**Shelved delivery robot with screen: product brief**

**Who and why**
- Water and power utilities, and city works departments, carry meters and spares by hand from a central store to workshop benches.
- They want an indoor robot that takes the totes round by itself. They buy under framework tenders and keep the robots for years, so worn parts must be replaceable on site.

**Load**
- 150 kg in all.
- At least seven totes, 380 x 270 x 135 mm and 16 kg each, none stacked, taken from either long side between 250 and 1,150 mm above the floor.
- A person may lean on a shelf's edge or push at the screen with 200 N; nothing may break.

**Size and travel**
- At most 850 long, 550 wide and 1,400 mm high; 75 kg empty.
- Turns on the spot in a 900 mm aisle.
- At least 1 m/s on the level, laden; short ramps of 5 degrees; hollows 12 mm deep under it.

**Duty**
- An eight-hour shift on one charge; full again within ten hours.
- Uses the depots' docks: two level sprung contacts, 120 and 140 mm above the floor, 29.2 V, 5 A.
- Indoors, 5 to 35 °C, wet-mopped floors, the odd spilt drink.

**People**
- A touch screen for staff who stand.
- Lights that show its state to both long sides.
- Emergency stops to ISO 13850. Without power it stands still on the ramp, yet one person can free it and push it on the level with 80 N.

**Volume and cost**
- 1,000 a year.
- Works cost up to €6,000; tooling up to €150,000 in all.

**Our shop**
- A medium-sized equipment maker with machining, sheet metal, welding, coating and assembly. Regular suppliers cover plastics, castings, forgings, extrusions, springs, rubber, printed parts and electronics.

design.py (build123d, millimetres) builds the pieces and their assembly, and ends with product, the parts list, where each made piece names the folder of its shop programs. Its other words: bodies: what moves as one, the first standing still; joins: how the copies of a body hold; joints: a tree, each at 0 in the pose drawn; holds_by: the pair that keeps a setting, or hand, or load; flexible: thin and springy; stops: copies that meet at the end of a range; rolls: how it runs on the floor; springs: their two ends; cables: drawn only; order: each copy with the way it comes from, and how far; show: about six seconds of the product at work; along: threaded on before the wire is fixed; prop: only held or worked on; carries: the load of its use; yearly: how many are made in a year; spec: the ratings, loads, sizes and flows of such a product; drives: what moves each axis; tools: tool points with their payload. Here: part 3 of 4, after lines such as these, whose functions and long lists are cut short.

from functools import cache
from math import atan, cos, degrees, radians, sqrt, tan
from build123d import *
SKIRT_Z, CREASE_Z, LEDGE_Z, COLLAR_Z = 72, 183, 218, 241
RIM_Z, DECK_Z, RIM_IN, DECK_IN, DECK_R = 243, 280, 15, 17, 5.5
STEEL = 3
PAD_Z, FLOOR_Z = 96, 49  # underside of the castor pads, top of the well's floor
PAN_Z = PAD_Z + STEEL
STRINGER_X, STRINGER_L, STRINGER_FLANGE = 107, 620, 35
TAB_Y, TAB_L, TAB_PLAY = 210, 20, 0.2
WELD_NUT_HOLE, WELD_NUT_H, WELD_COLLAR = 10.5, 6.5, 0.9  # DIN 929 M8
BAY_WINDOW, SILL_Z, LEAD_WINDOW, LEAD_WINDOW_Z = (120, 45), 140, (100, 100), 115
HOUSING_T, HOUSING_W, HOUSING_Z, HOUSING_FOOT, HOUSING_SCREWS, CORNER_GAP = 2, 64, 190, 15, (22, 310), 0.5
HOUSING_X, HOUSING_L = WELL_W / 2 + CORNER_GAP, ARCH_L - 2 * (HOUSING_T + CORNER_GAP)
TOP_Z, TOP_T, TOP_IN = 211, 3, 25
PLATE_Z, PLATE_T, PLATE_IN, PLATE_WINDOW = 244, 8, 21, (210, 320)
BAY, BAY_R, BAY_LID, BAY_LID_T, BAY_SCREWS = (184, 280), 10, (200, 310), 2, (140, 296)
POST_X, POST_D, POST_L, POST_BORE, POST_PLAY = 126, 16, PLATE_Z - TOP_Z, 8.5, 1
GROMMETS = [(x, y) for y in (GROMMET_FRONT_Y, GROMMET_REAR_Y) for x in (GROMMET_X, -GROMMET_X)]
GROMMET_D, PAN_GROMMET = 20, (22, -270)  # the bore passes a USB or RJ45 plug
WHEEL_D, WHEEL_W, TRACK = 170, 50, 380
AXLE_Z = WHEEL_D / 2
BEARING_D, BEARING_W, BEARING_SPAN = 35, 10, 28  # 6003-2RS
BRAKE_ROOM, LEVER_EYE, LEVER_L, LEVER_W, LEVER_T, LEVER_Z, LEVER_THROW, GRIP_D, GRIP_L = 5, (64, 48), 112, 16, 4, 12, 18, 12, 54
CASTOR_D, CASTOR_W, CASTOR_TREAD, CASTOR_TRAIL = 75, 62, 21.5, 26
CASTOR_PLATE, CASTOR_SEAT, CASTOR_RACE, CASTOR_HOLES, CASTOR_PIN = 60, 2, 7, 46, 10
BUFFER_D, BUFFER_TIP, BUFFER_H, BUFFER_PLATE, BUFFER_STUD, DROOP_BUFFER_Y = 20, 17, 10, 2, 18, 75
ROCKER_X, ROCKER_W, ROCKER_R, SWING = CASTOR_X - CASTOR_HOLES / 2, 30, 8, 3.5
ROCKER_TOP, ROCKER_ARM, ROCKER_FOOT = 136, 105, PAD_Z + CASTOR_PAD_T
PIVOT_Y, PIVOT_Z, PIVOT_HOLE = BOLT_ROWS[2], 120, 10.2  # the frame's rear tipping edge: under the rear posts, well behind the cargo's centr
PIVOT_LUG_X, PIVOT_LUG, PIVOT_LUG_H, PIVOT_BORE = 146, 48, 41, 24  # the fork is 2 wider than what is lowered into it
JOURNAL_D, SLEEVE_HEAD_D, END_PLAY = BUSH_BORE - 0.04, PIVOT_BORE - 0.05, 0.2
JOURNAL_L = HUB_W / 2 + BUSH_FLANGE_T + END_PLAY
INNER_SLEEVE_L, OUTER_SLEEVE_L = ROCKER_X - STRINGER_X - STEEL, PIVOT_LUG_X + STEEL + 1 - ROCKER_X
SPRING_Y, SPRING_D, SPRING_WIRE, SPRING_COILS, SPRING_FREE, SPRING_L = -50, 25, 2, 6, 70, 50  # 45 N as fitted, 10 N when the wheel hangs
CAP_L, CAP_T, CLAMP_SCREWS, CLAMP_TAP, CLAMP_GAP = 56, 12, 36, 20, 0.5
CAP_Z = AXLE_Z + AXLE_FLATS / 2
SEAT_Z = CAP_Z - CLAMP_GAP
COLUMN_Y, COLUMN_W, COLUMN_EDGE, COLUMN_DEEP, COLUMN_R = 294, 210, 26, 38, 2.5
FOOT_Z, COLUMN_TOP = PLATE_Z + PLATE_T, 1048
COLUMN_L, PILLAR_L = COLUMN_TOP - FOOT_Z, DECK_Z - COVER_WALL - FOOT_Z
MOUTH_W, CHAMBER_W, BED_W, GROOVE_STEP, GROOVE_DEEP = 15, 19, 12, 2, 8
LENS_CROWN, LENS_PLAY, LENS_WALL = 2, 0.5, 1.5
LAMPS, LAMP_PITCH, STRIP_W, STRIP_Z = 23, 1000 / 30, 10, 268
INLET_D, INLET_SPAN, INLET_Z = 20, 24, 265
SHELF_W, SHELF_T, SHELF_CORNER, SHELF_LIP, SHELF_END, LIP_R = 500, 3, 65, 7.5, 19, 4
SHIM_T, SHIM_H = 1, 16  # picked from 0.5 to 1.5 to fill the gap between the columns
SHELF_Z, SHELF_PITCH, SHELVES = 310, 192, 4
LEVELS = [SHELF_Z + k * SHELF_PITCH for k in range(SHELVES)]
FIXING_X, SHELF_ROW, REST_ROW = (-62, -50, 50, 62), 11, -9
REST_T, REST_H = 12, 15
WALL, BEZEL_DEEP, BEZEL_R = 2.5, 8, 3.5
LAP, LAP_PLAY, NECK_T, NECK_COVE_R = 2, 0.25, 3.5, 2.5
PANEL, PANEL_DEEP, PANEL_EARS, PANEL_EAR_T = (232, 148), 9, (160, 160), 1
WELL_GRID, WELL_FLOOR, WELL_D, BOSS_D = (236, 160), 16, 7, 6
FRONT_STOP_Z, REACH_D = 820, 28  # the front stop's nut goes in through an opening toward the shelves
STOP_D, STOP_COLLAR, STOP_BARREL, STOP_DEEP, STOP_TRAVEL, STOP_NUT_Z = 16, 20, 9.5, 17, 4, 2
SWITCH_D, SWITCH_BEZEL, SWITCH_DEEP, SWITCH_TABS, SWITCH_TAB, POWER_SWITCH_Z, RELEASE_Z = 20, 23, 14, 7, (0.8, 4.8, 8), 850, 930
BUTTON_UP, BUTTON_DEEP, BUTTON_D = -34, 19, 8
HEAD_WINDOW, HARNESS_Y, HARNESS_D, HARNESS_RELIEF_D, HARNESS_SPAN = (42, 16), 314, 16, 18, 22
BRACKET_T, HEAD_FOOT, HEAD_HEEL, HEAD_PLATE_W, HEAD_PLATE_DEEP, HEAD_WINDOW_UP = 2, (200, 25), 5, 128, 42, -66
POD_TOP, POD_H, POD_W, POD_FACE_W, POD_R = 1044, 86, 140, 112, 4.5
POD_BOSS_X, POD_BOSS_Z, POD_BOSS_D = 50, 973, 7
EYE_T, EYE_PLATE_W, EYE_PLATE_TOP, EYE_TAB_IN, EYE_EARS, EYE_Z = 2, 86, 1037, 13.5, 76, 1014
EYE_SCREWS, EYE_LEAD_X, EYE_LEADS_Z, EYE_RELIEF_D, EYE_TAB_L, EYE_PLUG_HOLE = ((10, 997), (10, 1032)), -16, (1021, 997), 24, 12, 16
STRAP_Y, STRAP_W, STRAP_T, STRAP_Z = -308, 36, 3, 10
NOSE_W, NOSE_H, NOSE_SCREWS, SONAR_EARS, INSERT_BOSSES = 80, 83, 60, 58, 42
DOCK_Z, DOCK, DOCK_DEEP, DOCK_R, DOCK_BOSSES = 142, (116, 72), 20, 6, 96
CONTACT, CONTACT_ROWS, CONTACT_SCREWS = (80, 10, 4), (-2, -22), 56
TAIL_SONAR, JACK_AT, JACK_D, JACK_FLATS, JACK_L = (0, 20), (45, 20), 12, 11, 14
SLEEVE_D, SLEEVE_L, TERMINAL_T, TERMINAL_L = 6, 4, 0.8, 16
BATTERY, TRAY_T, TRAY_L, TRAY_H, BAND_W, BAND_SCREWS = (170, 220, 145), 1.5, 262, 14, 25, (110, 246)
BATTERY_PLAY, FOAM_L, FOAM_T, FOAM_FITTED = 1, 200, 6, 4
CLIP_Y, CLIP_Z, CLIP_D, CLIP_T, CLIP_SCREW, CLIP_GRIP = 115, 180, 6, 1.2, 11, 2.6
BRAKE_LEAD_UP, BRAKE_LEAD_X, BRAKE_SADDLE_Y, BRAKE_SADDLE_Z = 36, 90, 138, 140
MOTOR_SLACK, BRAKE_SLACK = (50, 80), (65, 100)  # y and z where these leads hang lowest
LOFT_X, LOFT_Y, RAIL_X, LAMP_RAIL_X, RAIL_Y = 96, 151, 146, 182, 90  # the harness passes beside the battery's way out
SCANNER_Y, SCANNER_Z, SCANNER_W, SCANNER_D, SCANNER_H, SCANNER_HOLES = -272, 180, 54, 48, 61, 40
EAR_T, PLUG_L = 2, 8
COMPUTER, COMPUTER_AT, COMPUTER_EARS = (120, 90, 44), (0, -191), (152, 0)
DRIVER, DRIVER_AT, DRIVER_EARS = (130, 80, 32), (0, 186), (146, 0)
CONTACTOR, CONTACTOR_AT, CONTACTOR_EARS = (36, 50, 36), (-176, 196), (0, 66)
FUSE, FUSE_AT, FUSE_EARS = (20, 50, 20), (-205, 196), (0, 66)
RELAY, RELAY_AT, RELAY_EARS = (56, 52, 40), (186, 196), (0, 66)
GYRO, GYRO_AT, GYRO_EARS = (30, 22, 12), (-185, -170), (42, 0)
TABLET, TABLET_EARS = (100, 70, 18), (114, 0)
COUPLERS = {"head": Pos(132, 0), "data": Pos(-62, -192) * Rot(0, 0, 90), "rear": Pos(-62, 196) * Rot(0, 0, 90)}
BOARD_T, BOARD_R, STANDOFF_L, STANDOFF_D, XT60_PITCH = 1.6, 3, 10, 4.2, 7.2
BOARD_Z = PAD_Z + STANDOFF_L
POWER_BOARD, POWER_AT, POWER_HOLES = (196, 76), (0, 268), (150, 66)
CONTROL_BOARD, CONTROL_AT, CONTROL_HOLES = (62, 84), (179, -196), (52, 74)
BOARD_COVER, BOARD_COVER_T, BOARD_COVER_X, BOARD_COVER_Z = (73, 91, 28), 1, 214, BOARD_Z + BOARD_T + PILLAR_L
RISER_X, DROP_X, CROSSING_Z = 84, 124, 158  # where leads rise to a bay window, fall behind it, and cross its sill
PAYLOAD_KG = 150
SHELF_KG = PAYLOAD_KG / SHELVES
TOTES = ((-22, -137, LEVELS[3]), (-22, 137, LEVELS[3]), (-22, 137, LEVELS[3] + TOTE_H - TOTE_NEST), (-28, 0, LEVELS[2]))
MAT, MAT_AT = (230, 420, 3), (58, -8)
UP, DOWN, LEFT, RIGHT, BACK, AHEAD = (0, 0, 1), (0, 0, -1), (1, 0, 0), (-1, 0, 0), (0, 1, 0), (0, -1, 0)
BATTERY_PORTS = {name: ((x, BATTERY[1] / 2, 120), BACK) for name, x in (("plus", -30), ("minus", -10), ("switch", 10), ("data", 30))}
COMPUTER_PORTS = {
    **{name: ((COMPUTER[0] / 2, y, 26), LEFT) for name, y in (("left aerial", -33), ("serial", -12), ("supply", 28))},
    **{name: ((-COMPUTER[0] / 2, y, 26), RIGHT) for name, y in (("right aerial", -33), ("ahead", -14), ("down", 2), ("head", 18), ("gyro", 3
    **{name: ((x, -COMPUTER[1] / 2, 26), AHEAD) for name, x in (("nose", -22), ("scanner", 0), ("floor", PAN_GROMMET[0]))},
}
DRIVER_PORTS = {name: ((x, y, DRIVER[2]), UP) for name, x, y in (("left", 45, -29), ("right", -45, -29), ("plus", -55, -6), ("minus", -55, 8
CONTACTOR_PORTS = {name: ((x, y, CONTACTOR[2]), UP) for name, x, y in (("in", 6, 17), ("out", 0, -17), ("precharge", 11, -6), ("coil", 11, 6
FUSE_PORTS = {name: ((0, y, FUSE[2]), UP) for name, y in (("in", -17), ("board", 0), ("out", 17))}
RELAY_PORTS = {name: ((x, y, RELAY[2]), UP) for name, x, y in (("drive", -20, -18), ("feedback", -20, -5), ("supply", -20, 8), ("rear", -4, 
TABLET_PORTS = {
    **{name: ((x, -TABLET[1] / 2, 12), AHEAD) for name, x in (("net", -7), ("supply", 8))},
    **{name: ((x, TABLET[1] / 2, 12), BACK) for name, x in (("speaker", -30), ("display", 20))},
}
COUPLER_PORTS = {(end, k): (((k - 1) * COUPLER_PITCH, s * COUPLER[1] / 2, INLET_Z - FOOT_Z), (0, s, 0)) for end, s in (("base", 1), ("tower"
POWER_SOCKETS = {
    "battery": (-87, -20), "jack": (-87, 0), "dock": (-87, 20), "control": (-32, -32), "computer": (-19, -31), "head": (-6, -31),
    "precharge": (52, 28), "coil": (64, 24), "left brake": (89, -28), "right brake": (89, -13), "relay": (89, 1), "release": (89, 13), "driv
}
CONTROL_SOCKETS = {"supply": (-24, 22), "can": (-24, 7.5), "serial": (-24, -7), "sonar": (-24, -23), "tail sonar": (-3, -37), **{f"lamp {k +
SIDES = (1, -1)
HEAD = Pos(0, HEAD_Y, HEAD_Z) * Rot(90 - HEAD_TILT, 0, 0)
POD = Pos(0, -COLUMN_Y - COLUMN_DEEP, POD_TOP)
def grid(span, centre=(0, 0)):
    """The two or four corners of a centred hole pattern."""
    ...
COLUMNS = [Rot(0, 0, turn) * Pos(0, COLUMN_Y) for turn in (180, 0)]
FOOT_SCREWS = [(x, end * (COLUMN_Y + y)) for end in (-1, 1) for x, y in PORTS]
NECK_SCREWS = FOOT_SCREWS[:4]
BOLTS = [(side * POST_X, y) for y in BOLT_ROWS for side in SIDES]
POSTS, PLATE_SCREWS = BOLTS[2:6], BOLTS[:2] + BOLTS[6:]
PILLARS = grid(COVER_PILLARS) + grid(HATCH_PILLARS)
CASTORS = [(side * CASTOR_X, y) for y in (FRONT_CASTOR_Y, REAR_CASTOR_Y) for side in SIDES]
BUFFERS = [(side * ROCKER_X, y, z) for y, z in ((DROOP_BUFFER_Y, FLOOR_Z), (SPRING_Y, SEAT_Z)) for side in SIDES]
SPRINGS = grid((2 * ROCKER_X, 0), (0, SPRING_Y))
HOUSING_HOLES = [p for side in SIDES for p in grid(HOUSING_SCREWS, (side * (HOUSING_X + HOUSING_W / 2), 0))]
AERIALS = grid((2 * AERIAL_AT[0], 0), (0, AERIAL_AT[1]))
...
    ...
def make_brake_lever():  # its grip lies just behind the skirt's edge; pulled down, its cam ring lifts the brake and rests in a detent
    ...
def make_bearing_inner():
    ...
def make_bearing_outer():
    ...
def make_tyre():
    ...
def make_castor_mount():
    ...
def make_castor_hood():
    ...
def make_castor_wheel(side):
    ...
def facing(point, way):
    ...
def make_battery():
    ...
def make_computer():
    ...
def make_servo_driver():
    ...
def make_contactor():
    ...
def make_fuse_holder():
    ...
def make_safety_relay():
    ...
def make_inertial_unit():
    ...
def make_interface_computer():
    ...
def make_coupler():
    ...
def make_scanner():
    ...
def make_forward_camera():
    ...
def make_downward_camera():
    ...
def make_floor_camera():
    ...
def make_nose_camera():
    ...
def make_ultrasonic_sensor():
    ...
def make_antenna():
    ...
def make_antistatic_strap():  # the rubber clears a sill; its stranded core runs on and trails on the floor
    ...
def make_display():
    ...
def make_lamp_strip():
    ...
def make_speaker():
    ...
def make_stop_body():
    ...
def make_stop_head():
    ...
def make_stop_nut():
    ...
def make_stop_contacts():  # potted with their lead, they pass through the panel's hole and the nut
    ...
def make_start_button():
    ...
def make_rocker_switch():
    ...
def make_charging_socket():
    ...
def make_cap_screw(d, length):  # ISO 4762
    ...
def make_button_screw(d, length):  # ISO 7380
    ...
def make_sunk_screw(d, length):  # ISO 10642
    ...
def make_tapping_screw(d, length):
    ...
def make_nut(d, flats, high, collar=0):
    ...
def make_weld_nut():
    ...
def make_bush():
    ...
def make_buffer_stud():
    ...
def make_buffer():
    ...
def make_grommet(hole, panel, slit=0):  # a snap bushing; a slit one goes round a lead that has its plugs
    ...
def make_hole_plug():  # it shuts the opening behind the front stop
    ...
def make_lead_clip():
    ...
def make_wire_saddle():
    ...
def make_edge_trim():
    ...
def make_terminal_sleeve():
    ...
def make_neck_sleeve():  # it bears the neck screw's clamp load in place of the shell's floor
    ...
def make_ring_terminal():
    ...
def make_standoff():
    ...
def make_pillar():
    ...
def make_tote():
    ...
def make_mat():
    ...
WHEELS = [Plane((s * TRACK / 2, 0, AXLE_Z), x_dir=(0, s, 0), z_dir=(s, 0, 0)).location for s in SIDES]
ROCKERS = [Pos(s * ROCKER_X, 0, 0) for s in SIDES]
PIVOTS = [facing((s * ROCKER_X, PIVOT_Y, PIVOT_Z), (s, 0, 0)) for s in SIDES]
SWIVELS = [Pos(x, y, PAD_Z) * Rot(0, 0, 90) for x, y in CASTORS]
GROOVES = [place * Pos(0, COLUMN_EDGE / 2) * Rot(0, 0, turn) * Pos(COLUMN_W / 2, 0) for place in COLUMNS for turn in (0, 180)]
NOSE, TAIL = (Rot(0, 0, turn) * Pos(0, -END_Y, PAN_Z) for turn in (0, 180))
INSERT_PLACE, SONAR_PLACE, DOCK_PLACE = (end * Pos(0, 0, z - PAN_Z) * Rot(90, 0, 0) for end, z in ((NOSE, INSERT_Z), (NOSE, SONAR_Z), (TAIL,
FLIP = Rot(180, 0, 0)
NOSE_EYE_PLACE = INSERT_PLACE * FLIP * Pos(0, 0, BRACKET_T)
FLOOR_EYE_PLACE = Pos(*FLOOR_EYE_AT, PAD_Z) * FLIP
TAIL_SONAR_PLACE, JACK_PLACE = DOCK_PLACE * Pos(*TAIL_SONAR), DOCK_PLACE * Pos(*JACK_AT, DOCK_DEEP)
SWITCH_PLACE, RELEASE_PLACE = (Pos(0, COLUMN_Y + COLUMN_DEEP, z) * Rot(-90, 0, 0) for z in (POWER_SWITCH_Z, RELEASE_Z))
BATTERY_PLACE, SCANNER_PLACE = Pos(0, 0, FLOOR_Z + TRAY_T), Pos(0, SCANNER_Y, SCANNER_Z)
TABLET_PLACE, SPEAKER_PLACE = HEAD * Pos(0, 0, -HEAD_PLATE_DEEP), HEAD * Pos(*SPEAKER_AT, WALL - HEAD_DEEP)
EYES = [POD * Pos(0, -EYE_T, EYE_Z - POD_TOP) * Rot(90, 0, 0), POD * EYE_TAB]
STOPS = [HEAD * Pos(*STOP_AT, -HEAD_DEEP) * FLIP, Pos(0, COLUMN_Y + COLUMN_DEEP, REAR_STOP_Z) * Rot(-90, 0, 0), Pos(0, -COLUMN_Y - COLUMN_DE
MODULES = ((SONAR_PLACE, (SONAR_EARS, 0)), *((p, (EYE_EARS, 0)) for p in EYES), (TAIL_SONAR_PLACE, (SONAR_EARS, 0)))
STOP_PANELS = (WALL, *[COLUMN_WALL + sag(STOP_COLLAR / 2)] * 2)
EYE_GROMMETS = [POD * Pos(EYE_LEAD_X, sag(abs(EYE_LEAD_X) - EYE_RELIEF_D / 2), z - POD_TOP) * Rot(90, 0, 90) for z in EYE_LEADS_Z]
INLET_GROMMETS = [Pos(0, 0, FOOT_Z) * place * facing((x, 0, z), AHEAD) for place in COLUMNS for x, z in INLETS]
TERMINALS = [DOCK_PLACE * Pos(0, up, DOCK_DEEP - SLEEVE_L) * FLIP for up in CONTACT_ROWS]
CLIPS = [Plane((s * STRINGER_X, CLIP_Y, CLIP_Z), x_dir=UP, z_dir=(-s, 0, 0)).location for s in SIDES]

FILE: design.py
SADDLES = [
    *(Pos(LOFT_X, s * LOFT_Y, TOP_Z) * FLIP for s in SIDES), *(Pos(x, s * RAIL_Y, FOOT_Z) for x in (RAIL_X, LAMP_RAIL_X) for s in SIDES),
    *(Plane((s * STRINGER_X, BRAKE_SADDLE_Y, BRAKE_SADDLE_Z), x_dir=DOWN, z_dir=(-s, 0, 0)).location for s in SIDES),
]


def spread(piece, places):
    return [place * piece for place in places]


def at(points, z, turn=Location()):
    return [Pos(x, y, z) * turn for x, y in points]


def on(place, span, z, turn=Location()):
    return [place * p for p in at(grid(span), z, turn)]


def fixings(row, front, rear):
    return [facing((x, end * (COLUMN_Y - grip), z + row), (0, -end, 0)) for z in LEVELS for end, grip in ((-1, front), (1, rear)) for x in FIXING_X]


# ======== Harness


def spot(place, *point):
    return (place * Pos(*point)).position


def socket(place, ports, name):
    point, way = ports[name]
    return spot(place if isinstance(place, Location) else Pos(*place, PAN_Z), *(Vector(point) + Vector(way) * PLUG_L))


def lead(d, colour, *corners):
    """A cable through corners, each bent to 3.4 diameters. None repeats the last corner's value, NEXT takes the following one's."""
    corners = [list(c) for c in corners]
    for mark, pairs in ((None, zip(corners[1:], corners)), (NEXT, zip(corners[-2::-1], corners[::-1]))):
        for corner, other in pairs:
            corner[:] = [b if a is mark else a for a, b in zip(corner, other)]
    points = [Vector(*c) for c in corners]
    ways = [(b - a).normalized() for a, b in zip(points, points[1:])]
    through = [(points[0], ways[0])]
    for corner, before, after in zip(points[1:], ways, ways[1:]):
        reach = 3.4 * d * tan(radians(before.get_angle(after)) / 2)
        through += [(corner - before * reach, before), (corner + after * reach, after)]
    through.append((points[-1], ways[-1]))
    return {"d": d, "finish": f"{colour} plastic", "through": [["frame", [round(v, 2) for v in p], [round(v, 4) for v in way]] for p, way in through]}


def computer(name):
    return socket(COMPUTER_AT, COMPUTER_PORTS, name)


def driver(name):
    return socket(DRIVER_AT, DRIVER_PORTS, name)


def battery(name):
    return socket(BATTERY_PLACE, BATTERY_PORTS, name)


def contactor(name):
    return socket(CONTACTOR_AT, CONTACTOR_PORTS, name)


def switch_tab(place):
    return spot(place, -SWITCH_TABS / 2, SWITCH_TAB[1] / 2, -SWITCH_DEEP - SWITCH_TAB[2] / 2)


def relay(name):
    return socket(RELAY_AT, RELAY_PORTS, name)


def tablet(name):
    return socket(TABLET_PLACE, TABLET_PORTS, name)


def power(name, across=0):
    return spot(Pos(POWER_AT[0] + across, POWER_AT[1], BOARD_Z), *POWER_SOCKETS[name], BOARD_T)


def control(name):
    return spot(Pos(*CONTROL_AT, BOARD_Z), *CONTROL_SOCKETS[name], BOARD_T)


def coupler(name, end, k, out=0):
    """A plug of one of the couplers under the hatch, or a point further out along its lead."""
    point, way = COUPLER_PORTS[end, k]
    return spot(Pos(0, 0, FOOT_Z) * COUPLERS[name], *(Vector(point) + Vector(way) * (PLUG_L + out)))


def coupled(d, colour, name, k, base, tower):
    """A cable in two lengths, from the base to a coupler and from there up the tower."""
    return [lead(d, colour, *base, coupler(name, "base", k, 10), coupler(name, "base", k)), lead(d, colour, coupler(name, "tower", k), *tower)]


def head_lead(d, colour, k, base, tower):
    """Up the rear left grommet, and forward through the saddles and the coupler."""
    lane, near = RAIL_X + 5 * (k - 1), RAIL_Y - 18
    return coupled(d, colour, "head", k, [*base, *grommet(2, lane - RAIL_X, 0, None), (lane, RAIL_Y + 40, None), (lane, near, None)],
                   [coupler("head", "tower", k, 10), (lane, -near, None), (lane, -158 - 3 * k, None), (lane - 20, -178 - 6 * k, None), *tower])


def rear_lead(d, colour, k, base, tower):
    """Up the rear right grommet, and across to the coupler."""
    return coupled(d, colour, "rear", k, [*base, *grommet(3, 0, 5 * (k - 1), None), (-POST_X, None, None)], tower)


def bridge(d, colour, start, end, z):
    """Up from one socket, across, and down into another."""
    return lead(d, colour, start, (None, None, z), (NEXT, NEXT, z), end)


def grommet(k, dx, dy, low, high=INLET_Z):
    x, y = GROMMETS[k]
    return (x + dx, y + dy, low), (x + dx, y + dy, high)


def climb(x, deep, below=0):
    """Up the front column, and forward through the head bracket's window."""
    y, up = -HARNESS_Y - below, HEAD_WINDOW_UP - below
    return (x, y, INLET_Z - below), (x, y, spot(HEAD, x, up, -58).Z), spot(HEAD, x, up, -deep)


def from_rocker(k, start, z, lane, slack, cable):
    """The cable begins on a rocker, runs inward through the stringer's window, turns to the rear and hangs slack for the wheel's travel."""
    side, body, bend = SIDES[k], f"{HANDS[k]} rocker", round(3.2 * cable["d"])
    cable["through"][:0] = [*([body, [side * x, 0, z], [-side, 0, 0]] for x in (start, lane + bend)), [body, [side * lane, bend, z], BACK], [body, [side * lane, *slack], BACK]]
    return cable


def motor_lead(k):
    clip = SIDES[k] * (STRINGER_X - CLIP_D / 2 - CLIP_T)
    return from_rocker(k, ROCKER_X, AXLE_Z, LOFT_X, MOTOR_SLACK, lead(CLIP_D, "black", (clip, CLIP_Y - 15, CLIP_Z), (None, NEXT, None), (NEXT, NEXT, None), driver(HANDS[k])))

def brake_lead(k):
    behind = [(None, DRIVER_AT[1] + DRIVER[1] / 2, None), (DRIVER[0] / 2, None, None)][: k + 1]
    cable = lead(3, "white", (SIDES[k] * BRAKE_LEAD_X, BRAKE_SADDLE_Y - 15, BRAKE_SADDLE_Z), *behind, (NEXT, NEXT, None), power(f"{HANDS[k]} brake"))
    return from_rocker(k, TRACK / 2 + BRAKE_BACK - PLUG_L, AXLE_Z + BRAKE_LEAD_UP, BRAKE_LEAD_X, BRAKE_SLACK, cable)


def from_computer(name):
    """Out of a side socket, and up to the bay window."""
    start = computer(name)
    return start, (RISER_X if start.X > 0 else -RISER_X, None, None), (None, None, CROSSING_Z)


def to_control(name):
    """Through the bay window, down, and in under the board's cover."""
    return (DROP_X, NEXT, None), (None, NEXT, BOARD_COVER_Z - 10), (NEXT, NEXT, None), control(name)


def lamp_lead(k, dx, dy, *way):
    """It leaves the board's cover falling, so that a drop runs off it beside the board."""
    start, end = control(f"lamp {k + 1}"), spot(GROOVES[k], 0.6 - GROOVE_DEEP, 0, LAMP_LEAD_Z)
    loop = (None, None, BOARD_COVER_Z - 3), (DROP_X + 4, start.Y - 9, BOARD_COVER_Z - 16), (None, None, 184 - 4 * k)
    return lead(2.5, "blue", start, *loop, *grommet(0, dx, dy, None, LAMP_LEAD_Z), *((x, y, None) for x, y in way), (None, NEXT, None), end)


NEXT, HANDS, LAMP_LEAD_Z, LOFT_Z = "next", ("left", "right"), STRIP_Z + 4, TOP_Z - 7


def some(piece, first, last=None):
    return [f"{piece}-{k}" for k in (range(first, last + 1) if last else range(1, first + 1))]


def pair(piece, k):
    return some(piece, 2 * k + 1, 2 * k + 2)


def put(copies, way, travel):
    return {"put": [copies] if isinstance(copies, str) else copies, "from": [round(v, 5) for v in way], "travel": travel}


def aside(name, first, steps, way, travel):
    return [{"group": name, "steps": [{"put": [first]}, *steps]}, put(f"@{name}", way, travel)]


def column_screws(piece, k):
    return [{"put": some(piece, 8 * k + n, 8 * k + n + 3), "path": [[0, 25 * s, 0], [0, 0, 40]]} for n, s in zip((1, 5), SIDES)]


def made(name, material, finish):
    return {name: {"folder": name.lower().replace(" ", "_"), "material": material, "finish": finish}}


def unit(title, material, finish, grams, *threads):
    return {"bought": title, "material": material, "finish": finish, "grams": grams, **({"threads": list(threads)} if threads else {})}


def thread(male, d, pitch, z0, z1, x=0, y=0):
    return {"male": male, "d": d, "pitch": pitch, "from": [x, y, z0], "to": [x, y, z1]}


def motor_parts(k):
    fixed = [f"Motor stator-{k + 1}", f"Motor brake-{k + 1}", *pair("Bearing inner ring", k)]
    return fixed, [f"Motor rotor-{k + 1}", f"Motor cover-{k + 1}", f"Tyre-{k + 1}", *pair("Bearing outer ring", k)]


def buffer_parts(k):
    return [f"Buffer-{k + 1}", f"Buffer stud-{k + 1}"]


if __name__ == "__main__":
    assembly = Compound(children=[
        Pos(0, 0, PAD_Z) * make_chassis_pan(),  # Chassis pan-1
        *spread(make_stringer(), [Rot(0, 0, turn) * Pos(STRINGER_X, 0, PAN_Z) for turn in (0, 180)]),  # Stringer
        *spread(make_weld_nut(), at(BOLTS[::2] + BOLTS[1::2], TOP_Z - STEEL, FLIP)),  # Weld nut
        *spread(make_gusset(), [Pos(0, y, PAN_Z) * Rot(0, 0, 180 * (x < 0)) * Pos(STRINGER_X + STEEL, STEEL / 2) * Rot(90, 0, 0) for x, y in CASTORS[:2]]),  # Gusset
        *spread(make_pivot_lug(), [Pos(s * (PIVOT_LUG_X + STEEL / 2) - STEEL / 2, PIVOT_Y, PAN_Z) * Plane.YZ.location for s in SIDES]),  # Pivot lug
        Pos(0, PIVOT_Y + STEEL / 2, PAD_Z) * Rot(90, 0, 0) * make_cross_rib(),  # Cross rib-1
        *spread(make_castor_mount(), SWIVELS),  # Castor mount
        *spread(make_castor_hood(), SWIVELS),  # Castor hood
        *spread(make_castor_wheel(1), SWIVELS),  # Castor left wheel
        *spread(make_castor_wheel(-1), SWIVELS),  # Castor right wheel
        *spread(make_cap_screw(5, 12), at(FRONT_CASTOR_SCREWS, PAN_Z)),  # Castor screw
        *spread(make_nut(5, 8, 4.7, 1.5), at(CASTOR_SCREWS, PAD_Z - CASTOR_SEAT, FLIP)),  # Castor nut
        *spread(make_buffer(), [Pos(*p) for p in BUFFERS]),  # Buffer
        *spread(make_buffer_stud(), [Pos(*p) for p in BUFFERS]),  # Buffer stud
        *spread(make_nut(6, 10, 5.2, 1.8), [Pos(x, y, z - STEEL) * FLIP for x, y, z in BUFFERS[:2]]),  # Buffer nut
        *spread(make_rocker(), ROCKERS),  # Rocker
        *spread(make_bush(), [p * turn * Pos(0, 0, END_PLAY - JOURNAL_L) for p in PIVOTS for turn in (Location(), FLIP)]),  # Bush
        *spread(make_pivot_sleeve(), [p * Pos(0, 0, -INNER_SLEEVE_L) for p in PIVOTS]),  # Pivot sleeve
        *spread(make_outer_pivot_sleeve(), [p * Pos(0, 0, OUTER_SLEEVE_L) * FLIP for p in PIVOTS]),  # Outer pivot sleeve
        *spread(make_button_screw(10, 60), [p * Pos(0, 0, OUTER_SLEEVE_L) for p in PIVOTS]),  # Pivot screw
        *spread(make_nut(10, 16, 8.4, 3), [p * FLIP * Pos(0, 0, INNER_SLEEVE_L + STEEL) for p in PIVOTS]),  # Pivot nut
        *spread(make_rocker_spring(), at(SPRINGS, SEAT_Z)),  # Rocker spring
        *spread(make_spring_post(), at(SPRINGS, SEAT_Z + SPRING_L)),  # Spring post
        *spread(make_button_screw(6, 16), at(SPRINGS, TOP_Z)),  # Spring post screw
        *spread(make_wheel_housing(), [Rot(0, 0, turn) * Pos(HOUSING_X, 0, HOUSING_Z) for turn in (0, 180)]),  # Wheel housing
        *spread(make_button_screw(3, 6), at(HOUSING_HOLES, PAD_Z - HOUSING_T, FLIP)),  # Housing screw
        *spread(make_castor_pad(), at(CASTORS[2:], PAD_Z)),  # Castor pad
        *spread(make_cap_screw(5, 50), at(ROCKER_SCREWS, ROCKER_TOP)),  # Rocker screw
        *spread(make_cap_screw(5, 16), at(PAD_SCREWS, ROCKER_FOOT)),  # Pad screw
        *spread(make_axle_cap(), [p * Pos(0, 0, CAP_Z) for p in ROCKERS]),  # Axle cap
        *spread(make_cap_screw(8, 30), [s for p in ROCKERS for s in on(p, (0, CLAMP_SCREWS), CAP_Z + CAP_T)]),  # Clamp screw
        *spread(make_motor_stator(), WHEELS),  # Motor stator
        *spread(make_motor_rotor(), WHEELS),  # Motor rotor
        *spread(make_motor_cover(), WHEELS),  # Motor cover
        *spread(make_motor_brake(), [p * Pos(0, 0, BRAKE_BACK) for p in WHEELS]),  # Motor brake
        *spread(make_brake_lever(), [p * Pos(0, 0, BRAKE_BACK + LEVER_Z) for p in WHEELS]),  # Brake lever
        *spread(make_bearing_inner(), [p * Pos(0, 0, z) for p in WHEELS for z in (-BEARING_END, BEARING_SPAN / 2)]),  # Bearing inner ring
        *spread(make_bearing_outer(), [p * Pos(0, 0, z) for p in WHEELS for z in (-BEARING_END, BEARING_SPAN / 2)]),  # Bearing outer ring
        *spread(make_tyre(), WHEELS),  # Tyre
        Pos(0, 0, FLOOR_Z) * make_battery_tray(),  # Battery tray-1
        BATTERY_PLACE * make_battery(),  # Battery-1
        *spread(make_battery_strap(), on(BATTERY_PLACE, (BAND_SCREWS[0], 0), 0)),  # Battery strap
        *spread(make_battery_pad(), on(BATTERY_PLACE, (BAND_SCREWS[0], 0), BATTERY[2] + FOAM_FITTED)),  # Battery pad
        Pos(*COMPUTER_AT, PAN_Z) * make_computer(),  # Navigation computer-1
        Pos(*DRIVER_AT, PAN_Z) * make_servo_driver(),  # Servo driver-1
        Pos(*CONTACTOR_AT, PAN_Z) * make_contactor(),  # Contactor-1
        Pos(*FUSE_AT, PAN_Z) * make_fuse_holder(),  # Fuse holder-1
        Pos(*RELAY_AT, PAN_Z) * make_safety_relay(),  # Safety relay-1
        Pos(*GYRO_AT, PAN_Z) * make_inertial_unit(),  # Inertial unit-1
        *spread(make_antenna(), at(AERIALS, PAN_Z)),  # Antenna
        *spread(make_lead_clip(), CLIPS),  # Lead clip
        *spread(make_button_screw(4, 12), [p * Pos(CLIP_SCREW, 0, CLIP_GRIP) for p in CLIPS]),  # Clip screw
        *spread(make_nut(4, 7, 3.2, 1.8), [*(p * Pos(CLIP_SCREW, 0, -STEEL) * FLIP for p in CLIPS), *at(AERIALS, PAD_Z, FLIP)]),  # Lock nut
        *spread(make_edge_trim(), at(grid((2 * STRINGER_X + STEEL, 2 * TAB_Y)), SILL_Z)),  # Edge trim
        *spread(make_wire_saddle(), SADDLES),  # Wire saddle
        *spread(make_standoff(), at(STANDOFFS, PAD_Z)),  # Standoff
        Pos(*POWER_AT, BOARD_Z) * make_power_board(),  # Power board-1
        Pos(*CONTROL_AT, BOARD_Z) * make_control_board(),  # Control board-1
        Pos(BOARD_COVER_X, CONTROL_AT[1], BOARD_COVER_Z + BOARD_COVER_T) * Rot(0, 0, 180) * make_board_cover(),  # Board cover-1
        *spread(make_button_screw(3, 6), at(STANDOFFS[:4], BOARD_Z + BOARD_T) + at(STANDOFFS[4:], BOARD_COVER_Z + BOARD_COVER_T)),  # Board screw
        Pos(0, SCANNER_Y, PAN_Z) * make_scanner_mount(),  # Scanner mount-1
        SCANNER_PLACE * make_scanner(),  # Laser scanner-1
        *spread(make_button_screw(3, 6), on(SCANNER_PLACE, (SCANNER_HOLES, SCANNER_HOLES), -BRACKET_T, FLIP)),  # Scanner screw
        NOSE * make_nose_bracket(),  # Nose bracket-1
        INSERT_PLACE * make_nose_insert(),  # Nose insert-1
        NOSE_EYE_PLACE * make_nose_camera(),  # Nose camera-1
        *spread(make_tapping_screw(2.9, 13), on(NOSE_EYE_PLACE, (INSERT_BOSSES, 0), EAR_T)),  # Nose screw
        *spread(make_ultrasonic_sensor(), [SONAR_PLACE, TAIL_SONAR_PLACE]),  # Ultrasonic sensor
        *spread(make_cap_screw(2, 4), [s for p, ears in MODULES for s in on(p, ears, EAR_T)]),  # Module screw
        TAIL * make_tail_bracket(),  # Tail bracket-1
        DOCK_PLACE * make_contact_carrier(),  # Contact carrier-1
        *spread(make_tapping_screw(2.9, 13), on(DOCK_PLACE, (DOCK_BOSSES, 0), -BRACKET_T, FLIP)),  # Tail screw
        *spread(make_charging_strip(), [DOCK_PLACE * Pos(0, up, DOCK_DEEP) for up in CONTACT_ROWS]),  # Charging strip
        *spread(make_button_screw(3, 6), [DOCK_PLACE * p for p in at(CONTACT_HOLES, DOCK_DEEP - WALL, FLIP)]),  # Strip screw
        *spread(make_terminal_sleeve(), [p * FLIP for p in TERMINALS]),  # Terminal sleeve
        *spread(make_ring_terminal(), TERMINALS),  # Ring terminal
        *spread(make_button_screw(3, 8), [p * Pos(0, 0, TERMINAL_T) for p in TERMINALS]),  # Terminal screw
        JACK_PLACE * make_charging_socket(),  # Charging socket-1
        JACK_PLACE * Pos(0, 0, -WALL) * FLIP * make_nut(JACK_D, 14, 4),  # Charging socket nut-1
        FLOOR_EYE_PLACE * make_floor_camera(),  # Floor camera-1
        Pos(0, STRAP_Y, PAD_Z) * make_antistatic_strap(),  # Antistatic strap-1
        *spread(make_button_screw(3, 5), at(UNIT_SCREWS, PAN_Z + EAR_T)),  # Chassis screw
        *spread(make_button_screw(3, 6), on(BATTERY_PLACE, BAND_SCREWS, TRAY_T) + at(UNDER_SCREWS, PAD_Z - STEEL, FLIP)),  # Long chassis screw
        Pos(0, 0, TOP_Z) * make_top_plate(),  # Top plate-1
        *spread(make_button_screw(8, 16), at(PLATE_SCREWS, TOP_Z + TOP_T)),  # Top plate screw
        Pos(0, 0, TOP_Z + TOP_T) * make_bay_lid(),  # Bay lid-1
        *spread(make_button_screw(3, 5), at(grid(BAY_SCREWS), TOP_Z + TOP_T + BAY_LID_T)),  # Bay lid screw
        *spread(make_grommet(GROMMET_D, TOP_T), [*at(GROMMETS, TOP_Z + TOP_T), *INLET_GROMMETS, *EYE_GROMMETS, Pos(*PAN_GROMMET, PAN_Z)]),  # Grommet
        *spread(make_post(), at(POSTS, TOP_Z)),  # Post
        Pos(0, 0, PLATE_Z) * make_deck_plate(),  # Deck plate-1
        *spread(make_cap_screw(8, 55), at(POSTS, FOOT_Z)),  # Post screw
        *spread(make_pillar(), at(PILLARS, FOOT_Z) + at(STANDOFFS[4:], BOARD_Z + BOARD_T)),  # Cover pillar
        *spread(make_coupler(), [Pos(0, 0, FOOT_Z) * place for place in COUPLERS.values()]),  # Harness coupler
        *spread(make_button_screw(3, 8), at(COUPLER_SCREWS, FOOT_Z + EAR_T)),  # Coupler screw
        Pos(0, 0, RIM_Z) * make_deck_cover(),  # Deck cover-1
        Pos(0, 0, DECK_Z) * make_deck_hatch(),  # Deck hatch-1
        Pos(0, 0, DECK_Z) * make_hatch_seal(),  # Hatch seal-1
        *spread(make_button_screw(3, 8), at(PILLARS, DECK_Z)),  # Cover screw
        Pos(0, 0, SKIRT_Z) * make_front_skirt(),  # Front skirt-1
        Pos(0, 0, SKIRT_Z) * make_rear_skirt(),  # Rear skirt-1
        *spread(make_skirt_lug(), [Pos(x, y, PAN_Z) * Rot(0, 0, 180 * (x < 0)) for x, y in LUGS]),  # Skirt lug
        *spread(make_tapping_screw(3.9, 13), at(LUGS, PAD_Z, FLIP)),  # Skirt screw
        Pos(0, 0, FOOT_Z) * COLUMNS[0] * make_front_column(),  # Front column-1
        Pos(0, 0, FOOT_Z) * COLUMNS[1] * make_rear_column(),  # Rear column-1
        *spread(make_sunk_screw(8, 25), at(FOOT_SCREWS, PLATE_Z, FLIP)),  # Foot screw
        *spread(make_lamp_strip(), [p * Pos(-GROOVE_DEEP, 0, STRIP_Z) for p in GROOVES]),  # LED strip
        *spread(make_lamp_lens(), [p * Pos(0, 0, DECK_Z + LENS_PLAY) for p in GROOVES]),  # Lamp lens
        *spread(make_shelf_rest(), [Pos(0, 0, z - SHELF_T) * place for z in LEVELS for place in COLUMNS]),  # Shelf rest
        *spread(make_button_screw(5, 20), fixings(REST_ROW, REST_T, REST_T)),  # Rest screw
        *spread(make_shelf(), [Pos(0, -SHIM_T / 2, z) for z in LEVELS]),  # Shelf
        *spread(make_shelf_carrier(), [Pos(0, -SHIM_T / 2, z - SHELF_T) for z in LEVELS]),  # Shelf carrier
        *spread(make_shelf_shim(), [Pos(0, COLUMN_Y, z + SHELF_ROW) * Rot(90, 0, 0) for z in LEVELS]),  # Shelf shim
        *spread(make_button_screw(5, 10), fixings(SHELF_ROW, SHELF_T, SHELF_T + SHIM_T)),  # Shelf screw
        Pos(0, COLUMN_Y, COLUMN_TOP) * make_column_cap(),  # Column cap-1
        POD * make_camera_bracket(),  # Camera bracket-1
        *spread(make_tapping_screw(2.9, 9.5), [POD * facing((x, -EYE_T, z - POD_TOP), AHEAD) for x, z in EYE_SCREWS]),  # Bracket screw
        EYES[0] * make_forward_camera(),  # Forward camera-1
        EYES[1] * make_downward_camera(),  # Downward camera-1
        POD * make_pod(),  # Pod-1
        POD * POD_FRONT * make_pod_window(),  # Pod window-1
        POD * POD_UNDER * make_slot_window(),  # Slot window-1
        *spread(make_tapping_screw(3.5, 45), [facing((s * POD_BOSS_X, -COLUMN_Y, POD_BOSS_Z), BACK) for s in SIDES]),  # Pod screw
        HEAD * make_head_shell(),  # Head shell-1
        *spread(make_neck_sleeve(), at(NECK_SCREWS, COLUMN_TOP)),  # Neck sleeve
        HEAD * make_head_bracket(),  # Head bracket-1
        *spread(make_button_screw(8, 20), at(NECK_SCREWS, COLUMN_TOP + NECK_T + STEEL)),  # Neck screw
        *spread(make_grommet(HARNESS_D, STEEL, slit=0.5), at(HARNESS_HOLES, COLUMN_TOP + NECK_T + STEEL)),  # Neck grommet
        TABLET_PLACE * make_interface_computer(),  # Interface computer-1
        *spread(make_button_screw(3, 5), on(TABLET_PLACE, TABLET_EARS, EAR_T)),  # Interface screw
        SPEAKER_PLACE * make_speaker(),  # Speaker-1
        HEAD * BUTTON * make_start_button(),  # Start button-1
        HEAD * BUTTON * Pos(0, 0, -WALL) * FLIP * make_nut(BUTTON_D, 11, 2),  # Start button nut-1
        HEAD * make_head_bezel(),  # Head bezel-1
        HEAD * make_display(),  # Display-1
        *spread(make_tapping_screw(2.2, 6.5), on(HEAD, PANEL_EARS, -PANEL_DEEP, FLIP)),  # Display screw
        *spread(make_tapping_screw(2.9, 13), on(HEAD, WELL_GRID, -WELL_FLOOR - WALL, FLIP)),  # Head screw
        *spread(make_stop_body(), STOPS),  # Stop button body
        *spread(make_stop_head(), STOPS),  # Stop button head
        *spread(make_stop_nut(), [p * Pos(0, 0, STOP_NUT_Z - panel) for p, panel in zip(STOPS, STOP_PANELS)]),  # Stop button nut
        *spread(make_stop_contacts(), STOPS),  # Stop button contacts
        facing((0, -COLUMN_Y, FRONT_STOP_Z), BACK) * make_hole_plug(),  # Hole plug-1
        SWITCH_PLACE * make_rocker_switch(),  # Power switch-1
        RELEASE_PLACE * make_rocker_switch(),  # Brake release switch-1
        *spread(make_tote(), [Pos(*p) for p in TOTES]),  # Tote
        Pos(*MAT_AT, SHELF_Z) * make_mat(),  # Mat-1
    ])

MOTOR = ("hub servo motor 24 V 200 W, direct drive, 170 x 50 solid tyre, two 6003-2RS bearings, Hall sensors, 4096-count encoder, "
         "spring-applied brake 12 N m (36 ohm, holds off at half voltage) with a latching hand release and its microswitch")
BUFFER = "rubber stop buffer 20 x 10, 70 Shore A, stud M6 x 18"
JACK = "panel DC socket 5.5 x 2.5, M12, 30 V 5 A"
CASTOR = "twin-wheel castor 75, plate 60 x 60, 100 kg"
STOP = "emergency stop button 16 mm, 30 mm head, twist release, 2 NC, short body with a potted lead"
CORNERS = ("front left", "front right", "rear left", "rear right")
ROLLERS = [(corner, n + 1, f"Castor {hand} wheel-{k + 1}", CASTORS[k]) for k, corner in enumerate(CORNERS) for n, hand in enumerate(HANDS)]
FACE, BEHIND, BESIDE_HEAD = Plane(HEAD).z_dir, -Plane(HEAD).z_dir, Plane(HEAD * BUTTON).z_dir

product = {
    "name": "Shelf delivery robot with screen",
    "yearly": 1000,
    "pieces": {
        **made("Chassis pan", "structural steel S355", "black paint"),
        **made("Stringer", "structural steel S355", "black paint"),
        **made("Gusset", "structural steel S355", "black paint"),
        **made("Cross rib", "structural steel S355", "black paint"),
        **made("Wheel housing", "aluminium 5052-H32", "black paint"),
        **made("Board cover", "aluminium 5052-H32", "aluminium"),
        **made("Top plate", "aluminium 6061-T6", "black paint"),
        **made("Bay lid", "aluminium 5052-H32", "black paint"),
        **made("Post", "free-cutting steel 11SMnPb30", "blackened steel"),
        **made("Deck plate", "aluminium 6061-T6", "aluminium"),
        **made("Pivot lug", "structural steel S355", "black paint"),
        **made("Pivot sleeve", "stainless steel 303", "stainless steel"),
        **made("Outer pivot sleeve", "stainless steel 303", "stainless steel"),
        **made("Rocker", "aluminium 6061-T6", "aluminium"),
        **made("Rocker spring", "spring steel", "zinc steel"),
        **made("Spring post", "aluminium 6061-T6", "aluminium"),
        **made("Axle cap", "structural steel S355", "zinc steel"),
        **made("Castor pad", "structural steel S355", "zinc steel"),
        **made("Battery tray", "steel DC01", "zinc steel"),
        **made("Battery strap", "steel DC01", "zinc steel"),
        **made("Scanner mount", "steel DC01", "zinc steel"),
        **made("Nose bracket", "steel DC01", "zinc steel"),
        **made("Tail bracket", "steel DC01", "zinc steel"),
        **made("Nose insert", "PC-ABS", "white plastic"),
        **made("Contact carrier", "PC-ABS V0", "black plastic"),
        **made("Charging strip", "brass C260", "nickel"),
        **made("Power board", "FR4", "green plastic"),
        **made("Control board", "FR4", "green plastic"),
        **made("Front skirt", "ABS", "white plastic"),
        **made("Rear skirt", "ABS", "white plastic"),
        **made("Skirt lug", "ABS", "white plastic"),
        **made("Deck cover", "ABS", "white plastic"),
        **made("Deck hatch", "ABS", "white plastic"),
        **made("Front column", "aluminium 6063-T6", "white paint"),
        **made("Rear column", "aluminium 6063-T6", "white paint"),
        **made("Lamp lens", "PC", "#3f8cff plastic"),
        **made("Column cap", "ABS", "white plastic"),
        **made("Shelf", "aluminium 5052-H32", "white paint"),
        **made("Shelf carrier", "aluminium 5052-H32", "white paint"),
        **made("Shelf rest", "aluminium 6061-T6", "white paint"),
        **made("Shelf shim", "aluminium 5052-H32", "aluminium"),  # cut in three thicknesses, of which the middle one is drawn
        **made("Head shell", "PC-ABS", "white plastic"),
        **made("Head bezel", "PC-ABS", "white plastic"),
        **made("Head bracket", "structural steel S355", "zinc steel"),
        **made("Pod", "PC-ABS", "white plastic"),
        **made("Pod window", "acrylic", "black plastic"),  # passes infrared
        **made("Slot window", "acrylic", "black plastic"),
        **made("Camera bracket", "steel DC01", "zinc steel"),
        "Motor stator": unit(MOTOR, "steel", "copper", 1350),
        "Motor rotor": unit(MOTOR, "steel", "dark grey paint", 900),
        "Motor cover": unit(MOTOR, "aluminium", "dark grey paint", 150),
        "Motor brake": unit(MOTOR, "steel", "zinc steel", 750),
        "Brake lever": unit(MOTOR, "steel", "black paint", 95),
        "Bearing inner ring": unit(MOTOR, "steel", "steel", 14),

        "Bearing outer ring": unit(MOTOR, "steel", "steel", 25),
        "Tyre": unit(MOTOR, "rubber", "black rubber", 420),
        "Castor mount": unit(CASTOR, "zinc steel", "zinc steel", 116),
        "Castor hood": unit(CASTOR, "pa6", "dark grey plastic", 67),
        **{f"Castor {hand} wheel": unit(CASTOR, "pa6", "#5a5c60 plastic", 51) for hand in HANDS},
        "Bush": unit("PTFE-lined steel bush 16 x 18 x 12 with a 24 mm flange", "steel", "tin", 6.3),
        "Buffer": unit(BUFFER, "rubber", "black rubber", 4),
        "Buffer stud": unit(BUFFER, "zinc steel", "zinc steel", 9.9, thread(True, 6, 1, 0, -BUFFER_STUD)),
        "Battery": unit("LiFePO4 battery pack 25.6 V 30 Ah with BMS protection, thermistor, CAN charge gauge, switch input and wake on charge", "ABS", "#2456a8 plastic", 7000),
        "Navigation computer": unit("fanless navigation computer 12 V 15 W with Wi-Fi and a powered scanner port", "aluminium", "dark grey paint", 600),
        "Servo driver": unit("two-channel servo driver 24 V, 15 A rated and 30 A peak a channel, CAN, quick-stop input, brake output, brake chopper", "aluminium", "black paint", 430),
        "Contactor": unit("DC contactor 60 A with mirror contact, coil 24 V 3 W", "PBT", "black plastic", 160),
        "Fuse holder": unit("two-way blade fuse holder 32 V with a 40 A and a 15 A fuse", "pa6", "black plastic", 40),
        "Safety relay": unit("two-channel safety relay 24 V 2 W with off-delay, monitored reset and feedback loop", "pa6", "yellow plastic", 170),
        "Inertial unit": unit("inertial sensor module 5 V 0.3 W, USB", "aluminium", "red paint", 25),
        "Antenna": unit("stud-mount Wi-Fi antenna, M4", "ABS", "black plastic", 18, thread(True, 4, 0.7, 0, -9)),
        "Laser scanner": unit("2D laser scanner 12 V 3 W, 20 m, Ethernet", "PC", "black plastic", 170, *(thread(False, 3, 0.5, 0, 6, *p) for p in grid((SCANNER_HOLES, SCANNER_HOLES)))),
        "Nose camera": unit("USB camera module 5 V 1 W", "ABS", "dark grey plastic", 25),
        "Floor camera": unit("USB floor camera with lamp 5 V 3 W", "ABS", "dark grey plastic", 70),
        "Forward camera": unit("USB infrared depth camera 5 V 2.5 W", "aluminium", "dark grey paint", 80),
        "Downward camera": unit("USB infrared depth camera module 5 V 2 W", "aluminium", "dark grey paint", 22),
        "Ultrasonic sensor": unit("ultrasonic range sensor 5 V 0.1 W, two 16 mm transducers", "ABS", "black plastic", 18),
        "Interface computer": unit("interface computer 12 V 8 W with audio amplifier", "aluminium", "dark grey paint", 150),
        "Display": unit("10.1 inch touch display 1280 x 800, 5 V 4 W", "glass", "#1c2650 plastic", 380),
        "Speaker": unit("loudspeaker 40 x 5.5, 8 ohm, 1 W", "zinc steel", "zinc steel", 11),
        "LED strip": unit("self-adhesive blue LED strip 12 V 2 W, 10 mm, 30 lamps a metre", "polyimide", "white plastic", 12),
        "Start button": unit("sealed push button 8 mm, momentary, 24 V 0.5 A", "stainless steel", "stainless steel", 4, thread(True, BUTTON_D, 0.75, 0, -9)),
        "Start button nut": unit("panel nut M8 x 0.75", "brass", "nickel", 1, thread(False, BUTTON_D, 0.75, 0, 2)),
        "Power switch": unit("round snap-in rocker switch for a 20 mm hole, on-off, 6 A", "pa66", "black plastic", 5),
        "Brake release switch": unit("round snap-in rocker switch for a 20 mm hole, momentary, 6 A", "pa66", "black plastic", 5),
        "Charging socket": unit(JACK, "pa6", "black plastic", 3, thread(True, JACK_D, 1, 0, -JACK_L)),
        "Charging socket nut": unit(JACK, "brass", "nickel", 2, thread(False, JACK_D, 1, 0, 4)),
        "Harness coupler": unit("screw-down holder with three keyed, shielded feed-through couplers, 30 V 5 A", "pa66", "grey plastic", 28),
        "Stop button body": unit(STOP, "pa6", "yellow plastic", 5, thread(True, STOP_D, 1, -STOP_BARREL, -0.5)),
        "Stop button head": unit(STOP, "pa6", "red plastic", 6),
        "Stop button nut": unit(STOP, "pa6", "grey plastic", 1.5, thread(False, STOP_D, 1, -STOP_NUT_Z - 4, -STOP_NUT_Z)),
        "Stop button contacts": unit(STOP, "pa6", "grey plastic", 5),
        "Antistatic strap": unit("conductive rubber antistatic strap 36 x 3 with a brass eyelet and a stranded stainless core", "rubber", "black rubber", 16),
        "Grommet": unit("nylon snap bushing for a 20 mm hole, 3 mm panel", "pa66", "black plastic", 1.2),
        "Neck grommet": unit("slit nylon snap bushing for a 16 mm hole, 3 mm panel", "pa66", "black plastic", 0.9),
        "Hole plug": unit("nylon blanking plug for a 28 mm hole, 2.5 mm panel", "pa66", "white plastic", 1.5),
        "Neck sleeve": unit("knurled compression limiter for M8, 13 x 9 x 3.5, zinc plated", "steel", "zinc steel", 1.9),  # drawn without its knurl
        "Battery pad": unit("self-adhesive EPDM foam strip 25 x 6 x 200", "foam", "black rubber", 4),
        "Hatch seal": unit("self-adhesive closed-cell silicone foam T-profile 12 x 5.5, web 3, joined to a ring of 1.5 m", "foam", "white plastic", 15),
        "Lead clip": {**unit("nylon P-clip 6 mm, 10 wide, M4, black", "pa6", "black plastic", 0.65), "flexible": True},
        "Wire saddle": unit("self-adhesive wire saddle 16 x 20", "pa66", "white plastic", 1.5),
        "Edge trim": unit("clip-on edge trim with a steel core, for 3 mm sheet, 98 long", "PVC", "black plastic", 5),
        "Terminal sleeve": unit("brass spacer sleeve 6 x 3.2 x 4", "brass", "nickel", 0.7),
        "Ring terminal": unit("sleeved crimp ring lug M3 for 2.5 mm2", "copper, tinned", "tin", 0.7),  # drawn in one with its sleeve
        "Cover pillar": unit("male-female hexagon standoff M3 x 25 + 6, 5.5 across flats, brass", "brass", "brass", 5.6, thread(True, 3, 0.5, -0.75, -6), thread(False, 3, 0.5, PILLAR_L, PILLAR_L - 6)),
        "Weld nut": unit("weld nut DIN 929 M8", "mild steel S235", "steel", 5, thread(False, 8, 1.25, -WELD_COLLAR, WELD_NUT_H - WELD_COLLAR)),
        # Machine screws without a lock nut go in with medium-strength thread locker, which isn't drawn
        # No liquid locker on the neck, cover, strip and terminal screws, as it cracks ABS and PC-ABS; they have a polyamide patch to DIN 267-28
        "Standoff": {"bought": "STANDOFF M3x10"},
        "Castor screw": {"bought": "ISO4762 M5x12"},
        "Castor nut": {"bought": "ISO7040 M5"},
        "Clip screw": {"bought": "ISO7380 M4x12"},
        "Lock nut": {"bought": "ISO10511 M4"},
        "Rocker screw": {"bought": "ISO4762 M5x50"},
        "Pad screw": {"bought": "ISO4762 M5x16"},
        "Pivot screw": {"bought": "ISO7380 M10x60"},  # 30 N m
        "Spring post screw": {"bought": "ISO7380 M6x16", "finish": "blackened steel"},
        "Housing screw": {"bought": "ISO7380 M3x6"},
        "Pivot nut": {"bought": "ISO7040 M10"},
        "Buffer nut": {"bought": "ISO7040 M6"},
        "Clamp screw": {"bought": "ISO4762 M8x30"},  # 15 N m
        "Coupler screw": {"bought": "ISO7380 M3x8"},
        "Board screw": {"bought": "ISO7380 M3x6"},
        "Scanner screw": {"bought": "ISO7380 M3x6"},
        "Module screw": {"bought": "ISO4762 M2x4"},
        "Interface screw": {"bought": "ISO7380 M3x5"},
        "Strip screw": {"bought": "ISO7380 M3x6"},
        "Terminal screw": {"bought": "ISO7380 M3x8"},
        "Chassis screw": {"bought": "ISO7380 M3x5"},
        "Long chassis screw": {"bought": "ISO7380 M3x6"},
        "Bay lid screw": {"bought": "ISO7380 M3x5"},
        "Top plate screw": {"bought": "ISO7380 M8x16", "finish": "blackened steel"},
        "Post screw": {"bought": "ISO4762 M8x55"},
        "Cover screw": {"bought": "ISO7380 M3x8", "finish": "zinc steel"},
        "Foot screw": {"bought": "ISO10642 M8x25"},
        "Rest screw": {"bought": "ISO7380 M5x20", "finish": "blackened steel"},
        "Shelf screw": {"bought": "ISO7380 M5x10", "finish": "blackened steel"},
        "Neck screw": {"bought": "ISO7380 M8x20"},  # 10 N m, through bracket and sleeve onto the column
        "Nose screw": {"bought": "TAPPING 2.9x13"},
        "Tail screw": {"bought": "TAPPING 2.9x13"},
        "Bracket screw": {"bought": "TAPPING 2.9x9.5"},
        "Head screw": {"bought": "TAPPING 2.9x13"},
        "Display screw": {"bought": "TAPPING 2.2x6.5"},
        "Pod screw": {"bought": "TAPPING 3.5x45"},
        "Skirt screw": {"bought": "TAPPING 3.9x13"},
        "Tote": {**unit("stacking tote 380 x 270 x 135", "PP", "#e3d224 plastic", 560), "prop": True},
        "Mat": {**unit("non-slip mat 230 x 420 x 3", "rubber", "#2e2a38 plastic", 330), "prop": True},
    },
    "bodies": {
        "frame": ["Chassis pan-1"],
        **{f"{hand} rocker": [f"Rocker-{k + 1}", f"Axle cap-{k + 1}", f"Castor pad-{k + 1}", f"Castor mount-{k + 3}", *some("Castor nut", 4 * k + 9, 4 * k + 12), *motor_parts(k)[0],
                              *buffer_parts(k + 2), *(copy for piece in ("Bush", "Clamp screw", "Rocker screw", "Pad screw") for copy in pair(piece, k))] for k, hand in enumerate(HANDS)},
        **{f"{hand} wheel": motor_parts(k)[1] for k, hand in enumerate(HANDS)},
        **{f"{hand} brake lever": [f"Brake lever-{k + 1}"] for k, hand in enumerate(HANDS)},
        **{f"{corner} fork": [f"Castor hood-{k + 1}"] for k, corner in enumerate(CORNERS)},
        **{f"{corner} roller {n}": [copy] for corner, n, copy, _ in ROLLERS},
        "head stop": ["Stop button head-1"],
        "rear stop": ["Stop button head-2"],
        "front stop": ["Stop button head-3"],
    },
    "joins": [
        *[[stringer, "Chassis pan-1", "weld"] for stringer in some("Stringer", 2)],  # stitched MIG fillets
        *[[gusset, other, "weld"] for k, gusset in enumerate(some("Gusset", 2)) for other in ("Chassis pan-1", f"Stringer-{k + 1}")],
        *[[lug, "Chassis pan-1", "weld"] for lug in some("Pivot lug", 2)],  # fillets on the outer side
        ["Cross rib-1", "Chassis pan-1", "weld"],  # stitched, and unbroken from each stringer outward
        *[[nut, f"Stringer-{k // 4 + 1}", "weld"] for k, nut in enumerate(some("Weld nut", 8))],  # projection welds
        *[[standoff, "Chassis pan-1", "press"] for standoff in some("Standoff", 8)],  # self-clinching, set before the powder coat
        *[[bush, f"Rocker-{k + 1}", "press"] for k in range(2) for bush in pair("Bush", k)],
        *[[lug, "Front skirt-1" if k < 4 else "Rear skirt-1", "glue"] for k, lug in enumerate(some("Skirt lug", 8))],  # solvent cement
        *[[strip, "Front column-1" if k < 2 else "Rear column-1", "glue"] for k, strip in enumerate(some("LED strip", 4))],
        *[[f"Shelf carrier-{k + 1}", f"Shelf-{k + 1}", "weld"] for k in range(SHELVES)],  # stitched TIG fillets
        *[[f"Battery pad-{k}", f"Battery strap-{k}", "glue"] for k in (1, 2)],
        *[[saddle, "Top plate-1" if k < 2 else "Deck plate-1", "glue"] for k, saddle in enumerate(some("Wire saddle", 6))],
        *[[saddle, stringer, "glue"] for saddle, stringer in zip(some("Wire saddle", 7, 8), some("Stringer", 2))],
        *[[trim, f"Stringer-{k % 2 + 1}", "clamp"] for k, trim in enumerate(some("Edge trim", 4))],
        *[[bushing, panel, "snap"] for panel, first, last in (("Top plate-1", 1, 4), ("Front column-1", 5, 6), ("Rear column-1", 7, 8), ("Front column-1", 9, 10), ("Chassis pan-1", 11, 11))
          for bushing in some("Grommet", first, last)],
        ["Column cap-1", "Rear column-1", "snap"],  # it pulls off by hand, for the stop button and the lenses
        ["Hole plug-1", "Front column-1", "snap"],
        ["Hatch seal-1", "Deck hatch-1", "glue"],
        ["Pod window-1", "Pod-1", "glue"],
        ["Slot window-1", "Pod-1", "glue"],
        ["Speaker-1", "Head shell-1", "glue"],
        ["Power switch-1", "Rear column-1", "snap"],
        ["Brake release switch-1", "Rear column-1", "snap"],
        *[[bushing, "Head bracket-1", "snap"] for bushing in some("Neck grommet", 2)],
        *[[sleeve, "Head shell-1", "press"] for sleeve in some("Neck sleeve", 4)],
        ["Tote-1", "Shelf-4", "rests"],
        ["Tote-2", "Shelf-4", "rests"],
        ["Tote-3", "Tote-2", "rests"],
        ["Tote-4", "Shelf-3", "rests"],
        ["Mat-1", "Shelf-1", "rests"],
    ],
    "joints": [
        *[{"name": f"{hand} suspension", "type": "hinge", "on": "frame", "moves": f"{hand} rocker", "at": [s * ROCKER_X, PIVOT_Y, PIVOT_Z], "axis": RIGHT, "range": [-SWING, SWING], "holds_by": "load"}
          for hand, s in zip(HANDS, SIDES)],  # the floor sets it: the drive wheel follows a crest or a hollow of 14 between the castors
        *[{"name": f"{hand} drive", "type": "hinge", "on": f"{hand} rocker", "moves": f"{hand} wheel", "at": [s * TRACK / 2, 0, AXLE_Z], "axis": LEFT} for hand, s in zip(HANDS, SIDES)],
        *[{"name": f"{hand} brake release", "type": "hinge", "on": f"{hand} rocker", "moves": f"{hand} brake lever", "at": spot(WHEELS[k], 0, 0, BRAKE_BACK + LEVER_Z + LEVER_T / 2),
           "axis": [-SIDES[k], 0, 0], "range": [0, LEVER_THROW], "holds_by": [f"Brake lever-{k + 1}", f"Motor brake-{k + 1}"]} for k, hand in enumerate(HANDS)],
        *[{"name": f"{corner} swivel", "type": "hinge", "on": body, "moves": f"{corner} fork", "at": [x, y, PAD_Z], "axis": UP}
          for corner, body, (x, y) in zip(CORNERS, ("frame", "frame", "left rocker", "right rocker"), CASTORS)],
        *[{"name": f"{corner} roll {n}", "type": "hinge", "on": f"{corner} fork", "moves": f"{corner} roller {n}", "at": [x, y + CASTOR_TRAIL, CASTOR_D / 2], "axis": LEFT} for corner, n, _, (x, y) in ROLLERS],
        *[{"name": f"{name} press", "type": "slide", "on": "frame", "moves": name, "at": p.position, "axis": -Plane(p).z_dir, "range": [0, STOP_TRAVEL]} for name, p in zip(("head stop", "rear stop", "front stop"), STOPS)],
    ],
    "stops": [{"joint": f"{hand} suspension", "at": angle, "between": pieces} for k, hand in enumerate(HANDS)
              for angle, pieces in ((-SWING, [f"Rocker-{k + 1}", f"Buffer-{k + 1}"]), (SWING, [f"Buffer-{k + 3}", f"Spring post-{k + 1}"]))],
    "springs": [{"copy": f"Rocker spring-{k + 1}", "from": [f"{HANDS[k]} rocker", [x, y, SEAT_Z]], "to": ["frame", [x, y, SEAT_Z + SPRING_L]]} for k, (x, y) in enumerate(SPRINGS)],
    "drives": [{"joint": f"{hand} drive", "by": [f"Motor stator-{k + 1}", f"Motor rotor-{k + 1}"], "rated": 6, "peak": 15, "speed": 810, "brake": True} for k, hand in enumerate(HANDS)],
    "tools": [{"on": f"Shelf-{k + 1}", "at": [0, 0, z], "payload_kg": SHELF_KG} for k, z in enumerate(LEVELS)],
    "carries": [{"on": ["Shelf-4"], "newtons": round(9.81 * SHELF_KG)}, {"on": ["Deck plate-1"], "newtons": round(9.81 * PAYLOAD_KG)}],  # one of four like shelves, and their sum
    # It also steers and turns on the spot, by running its two wheels at different speeds
    "rolls": {"along": AHEAD, "wheels": [*[[f"{hand} drive", f"Tyre-{k + 1}"] for k, hand in enumerate(HANDS)],
                                         *[[f"{corner} roll {n}", copy] for corner, n, copy, _ in ROLLERS]]},
    # Rails
    #   25.6 V, 40 A fuse: battery, contactor, servo driver (6 mm2). The power switch wakes the battery's BMS, and so does a charger.
    #   25.6 V, 15 A fuse: battery to the power board (2.5 mm2, XT60).
    #   29.2 V, 5 A, 10 A fuse: charging strips and charging socket to the battery, each through a diode. Both are dead off a charger, and both charge a flat pack.
    #   24 V, 3 A: first converter of the power board to the safety relay, and by its delayed contacts and the board's relay to the precharge, the contactor's coil and the brakes.
    #   12 V, 3 A: second converter to the navigation computer, which feeds scanner, cameras and inertial unit.
    #   12 V, 3 A: third converter to the interface computer and the control board, which makes 5 V and 3.3 V.
    # Loads and inputs
    #   Each hub motor's phases, Hall sensors and encoder: one cable from its axle to its channel of the servo driver.
    #   Each brake: four cores to the power board, which lifts it with 24 V (16 W) for half a second and then holds it with 12 V (4 W). Without current the two hold 280 N; 216 kg on 5 degrees asks 185.
    #   The servo driver's brake output: two cores to the power board. The brakes lift only while the driver holds the wheels.
    #   Brake release switch: power board. While it is held it lifts the brakes, so that the robot can be pushed.
    #   Without any power, a lever under each side of the skirt lifts its brake and stays; its microswitch then breaks the coil circuit of the board's relay, so the robot can't drive.
    #   Head and rear stop buttons: four cores each to the safety relay, which gives the driver its quick stop and then drops the contactor and the brakes.
    #   Front stop button: four cores up to the head's, where they plug in so that both buttons' contacts are in series.
    #   Start button: the safety relay's reset, which it takes only if the contactor's mirror contact shows it open.
    #   After a reset the control board closes the power board's relay, and opens it on a fault or a near echo: that cuts precharge, contactor and brakes together.
    #   Precharge: 22 ohm behind a 0.2 A resettable fuse. The contactor closes half a second after the driver's link has risen, and never onto a short; the control board leaves 3 s between two tries.
    #   Servo driver and the battery's gauge: CAN to the control board. Lamp strips and both ultrasonic sensors: control board. Control board: RS-232 to the computer.
    #   Scanner and interface computer: Ethernet. Cameras and inertial unit: USB. Display and speaker: interface computer.
    # The leads of head, pod and rear column part at three couplers under the hatch; the lamp strips unplug at the control board, behind the front skirt.
    # All but the battery's, the precharge and the charging strips' wires are multi-core cables with their own return, each drawn as one line to one terminal
    "cables": [
        lead(5, "red", battery("plus"), (None, NEXT, None), (NEXT, NEXT, None), socket(FUSE_AT, FUSE_PORTS, "in")),
        bridge(5, "red", socket(FUSE_AT, FUSE_PORTS, "out"), contactor("in"), 162),
        bridge(5, "red", contactor("out"), driver("plus"), 162),
        lead(5, "black", battery("minus"), (None, NEXT, None), (NEXT, NEXT, None), driver("minus")),
        lead(3, "red", socket(FUSE_AT, FUSE_PORTS, "board"), (None, None, 172), (None, NEXT, None), (NEXT, NEXT, None), power("battery", XT60_PITCH / 2)),
        bridge(3, "black", driver("board"), power("battery", -XT60_PITCH / 2), 154),
        motor_lead(0),
        motor_lead(1),
        brake_lead(0),
        brake_lead(1),
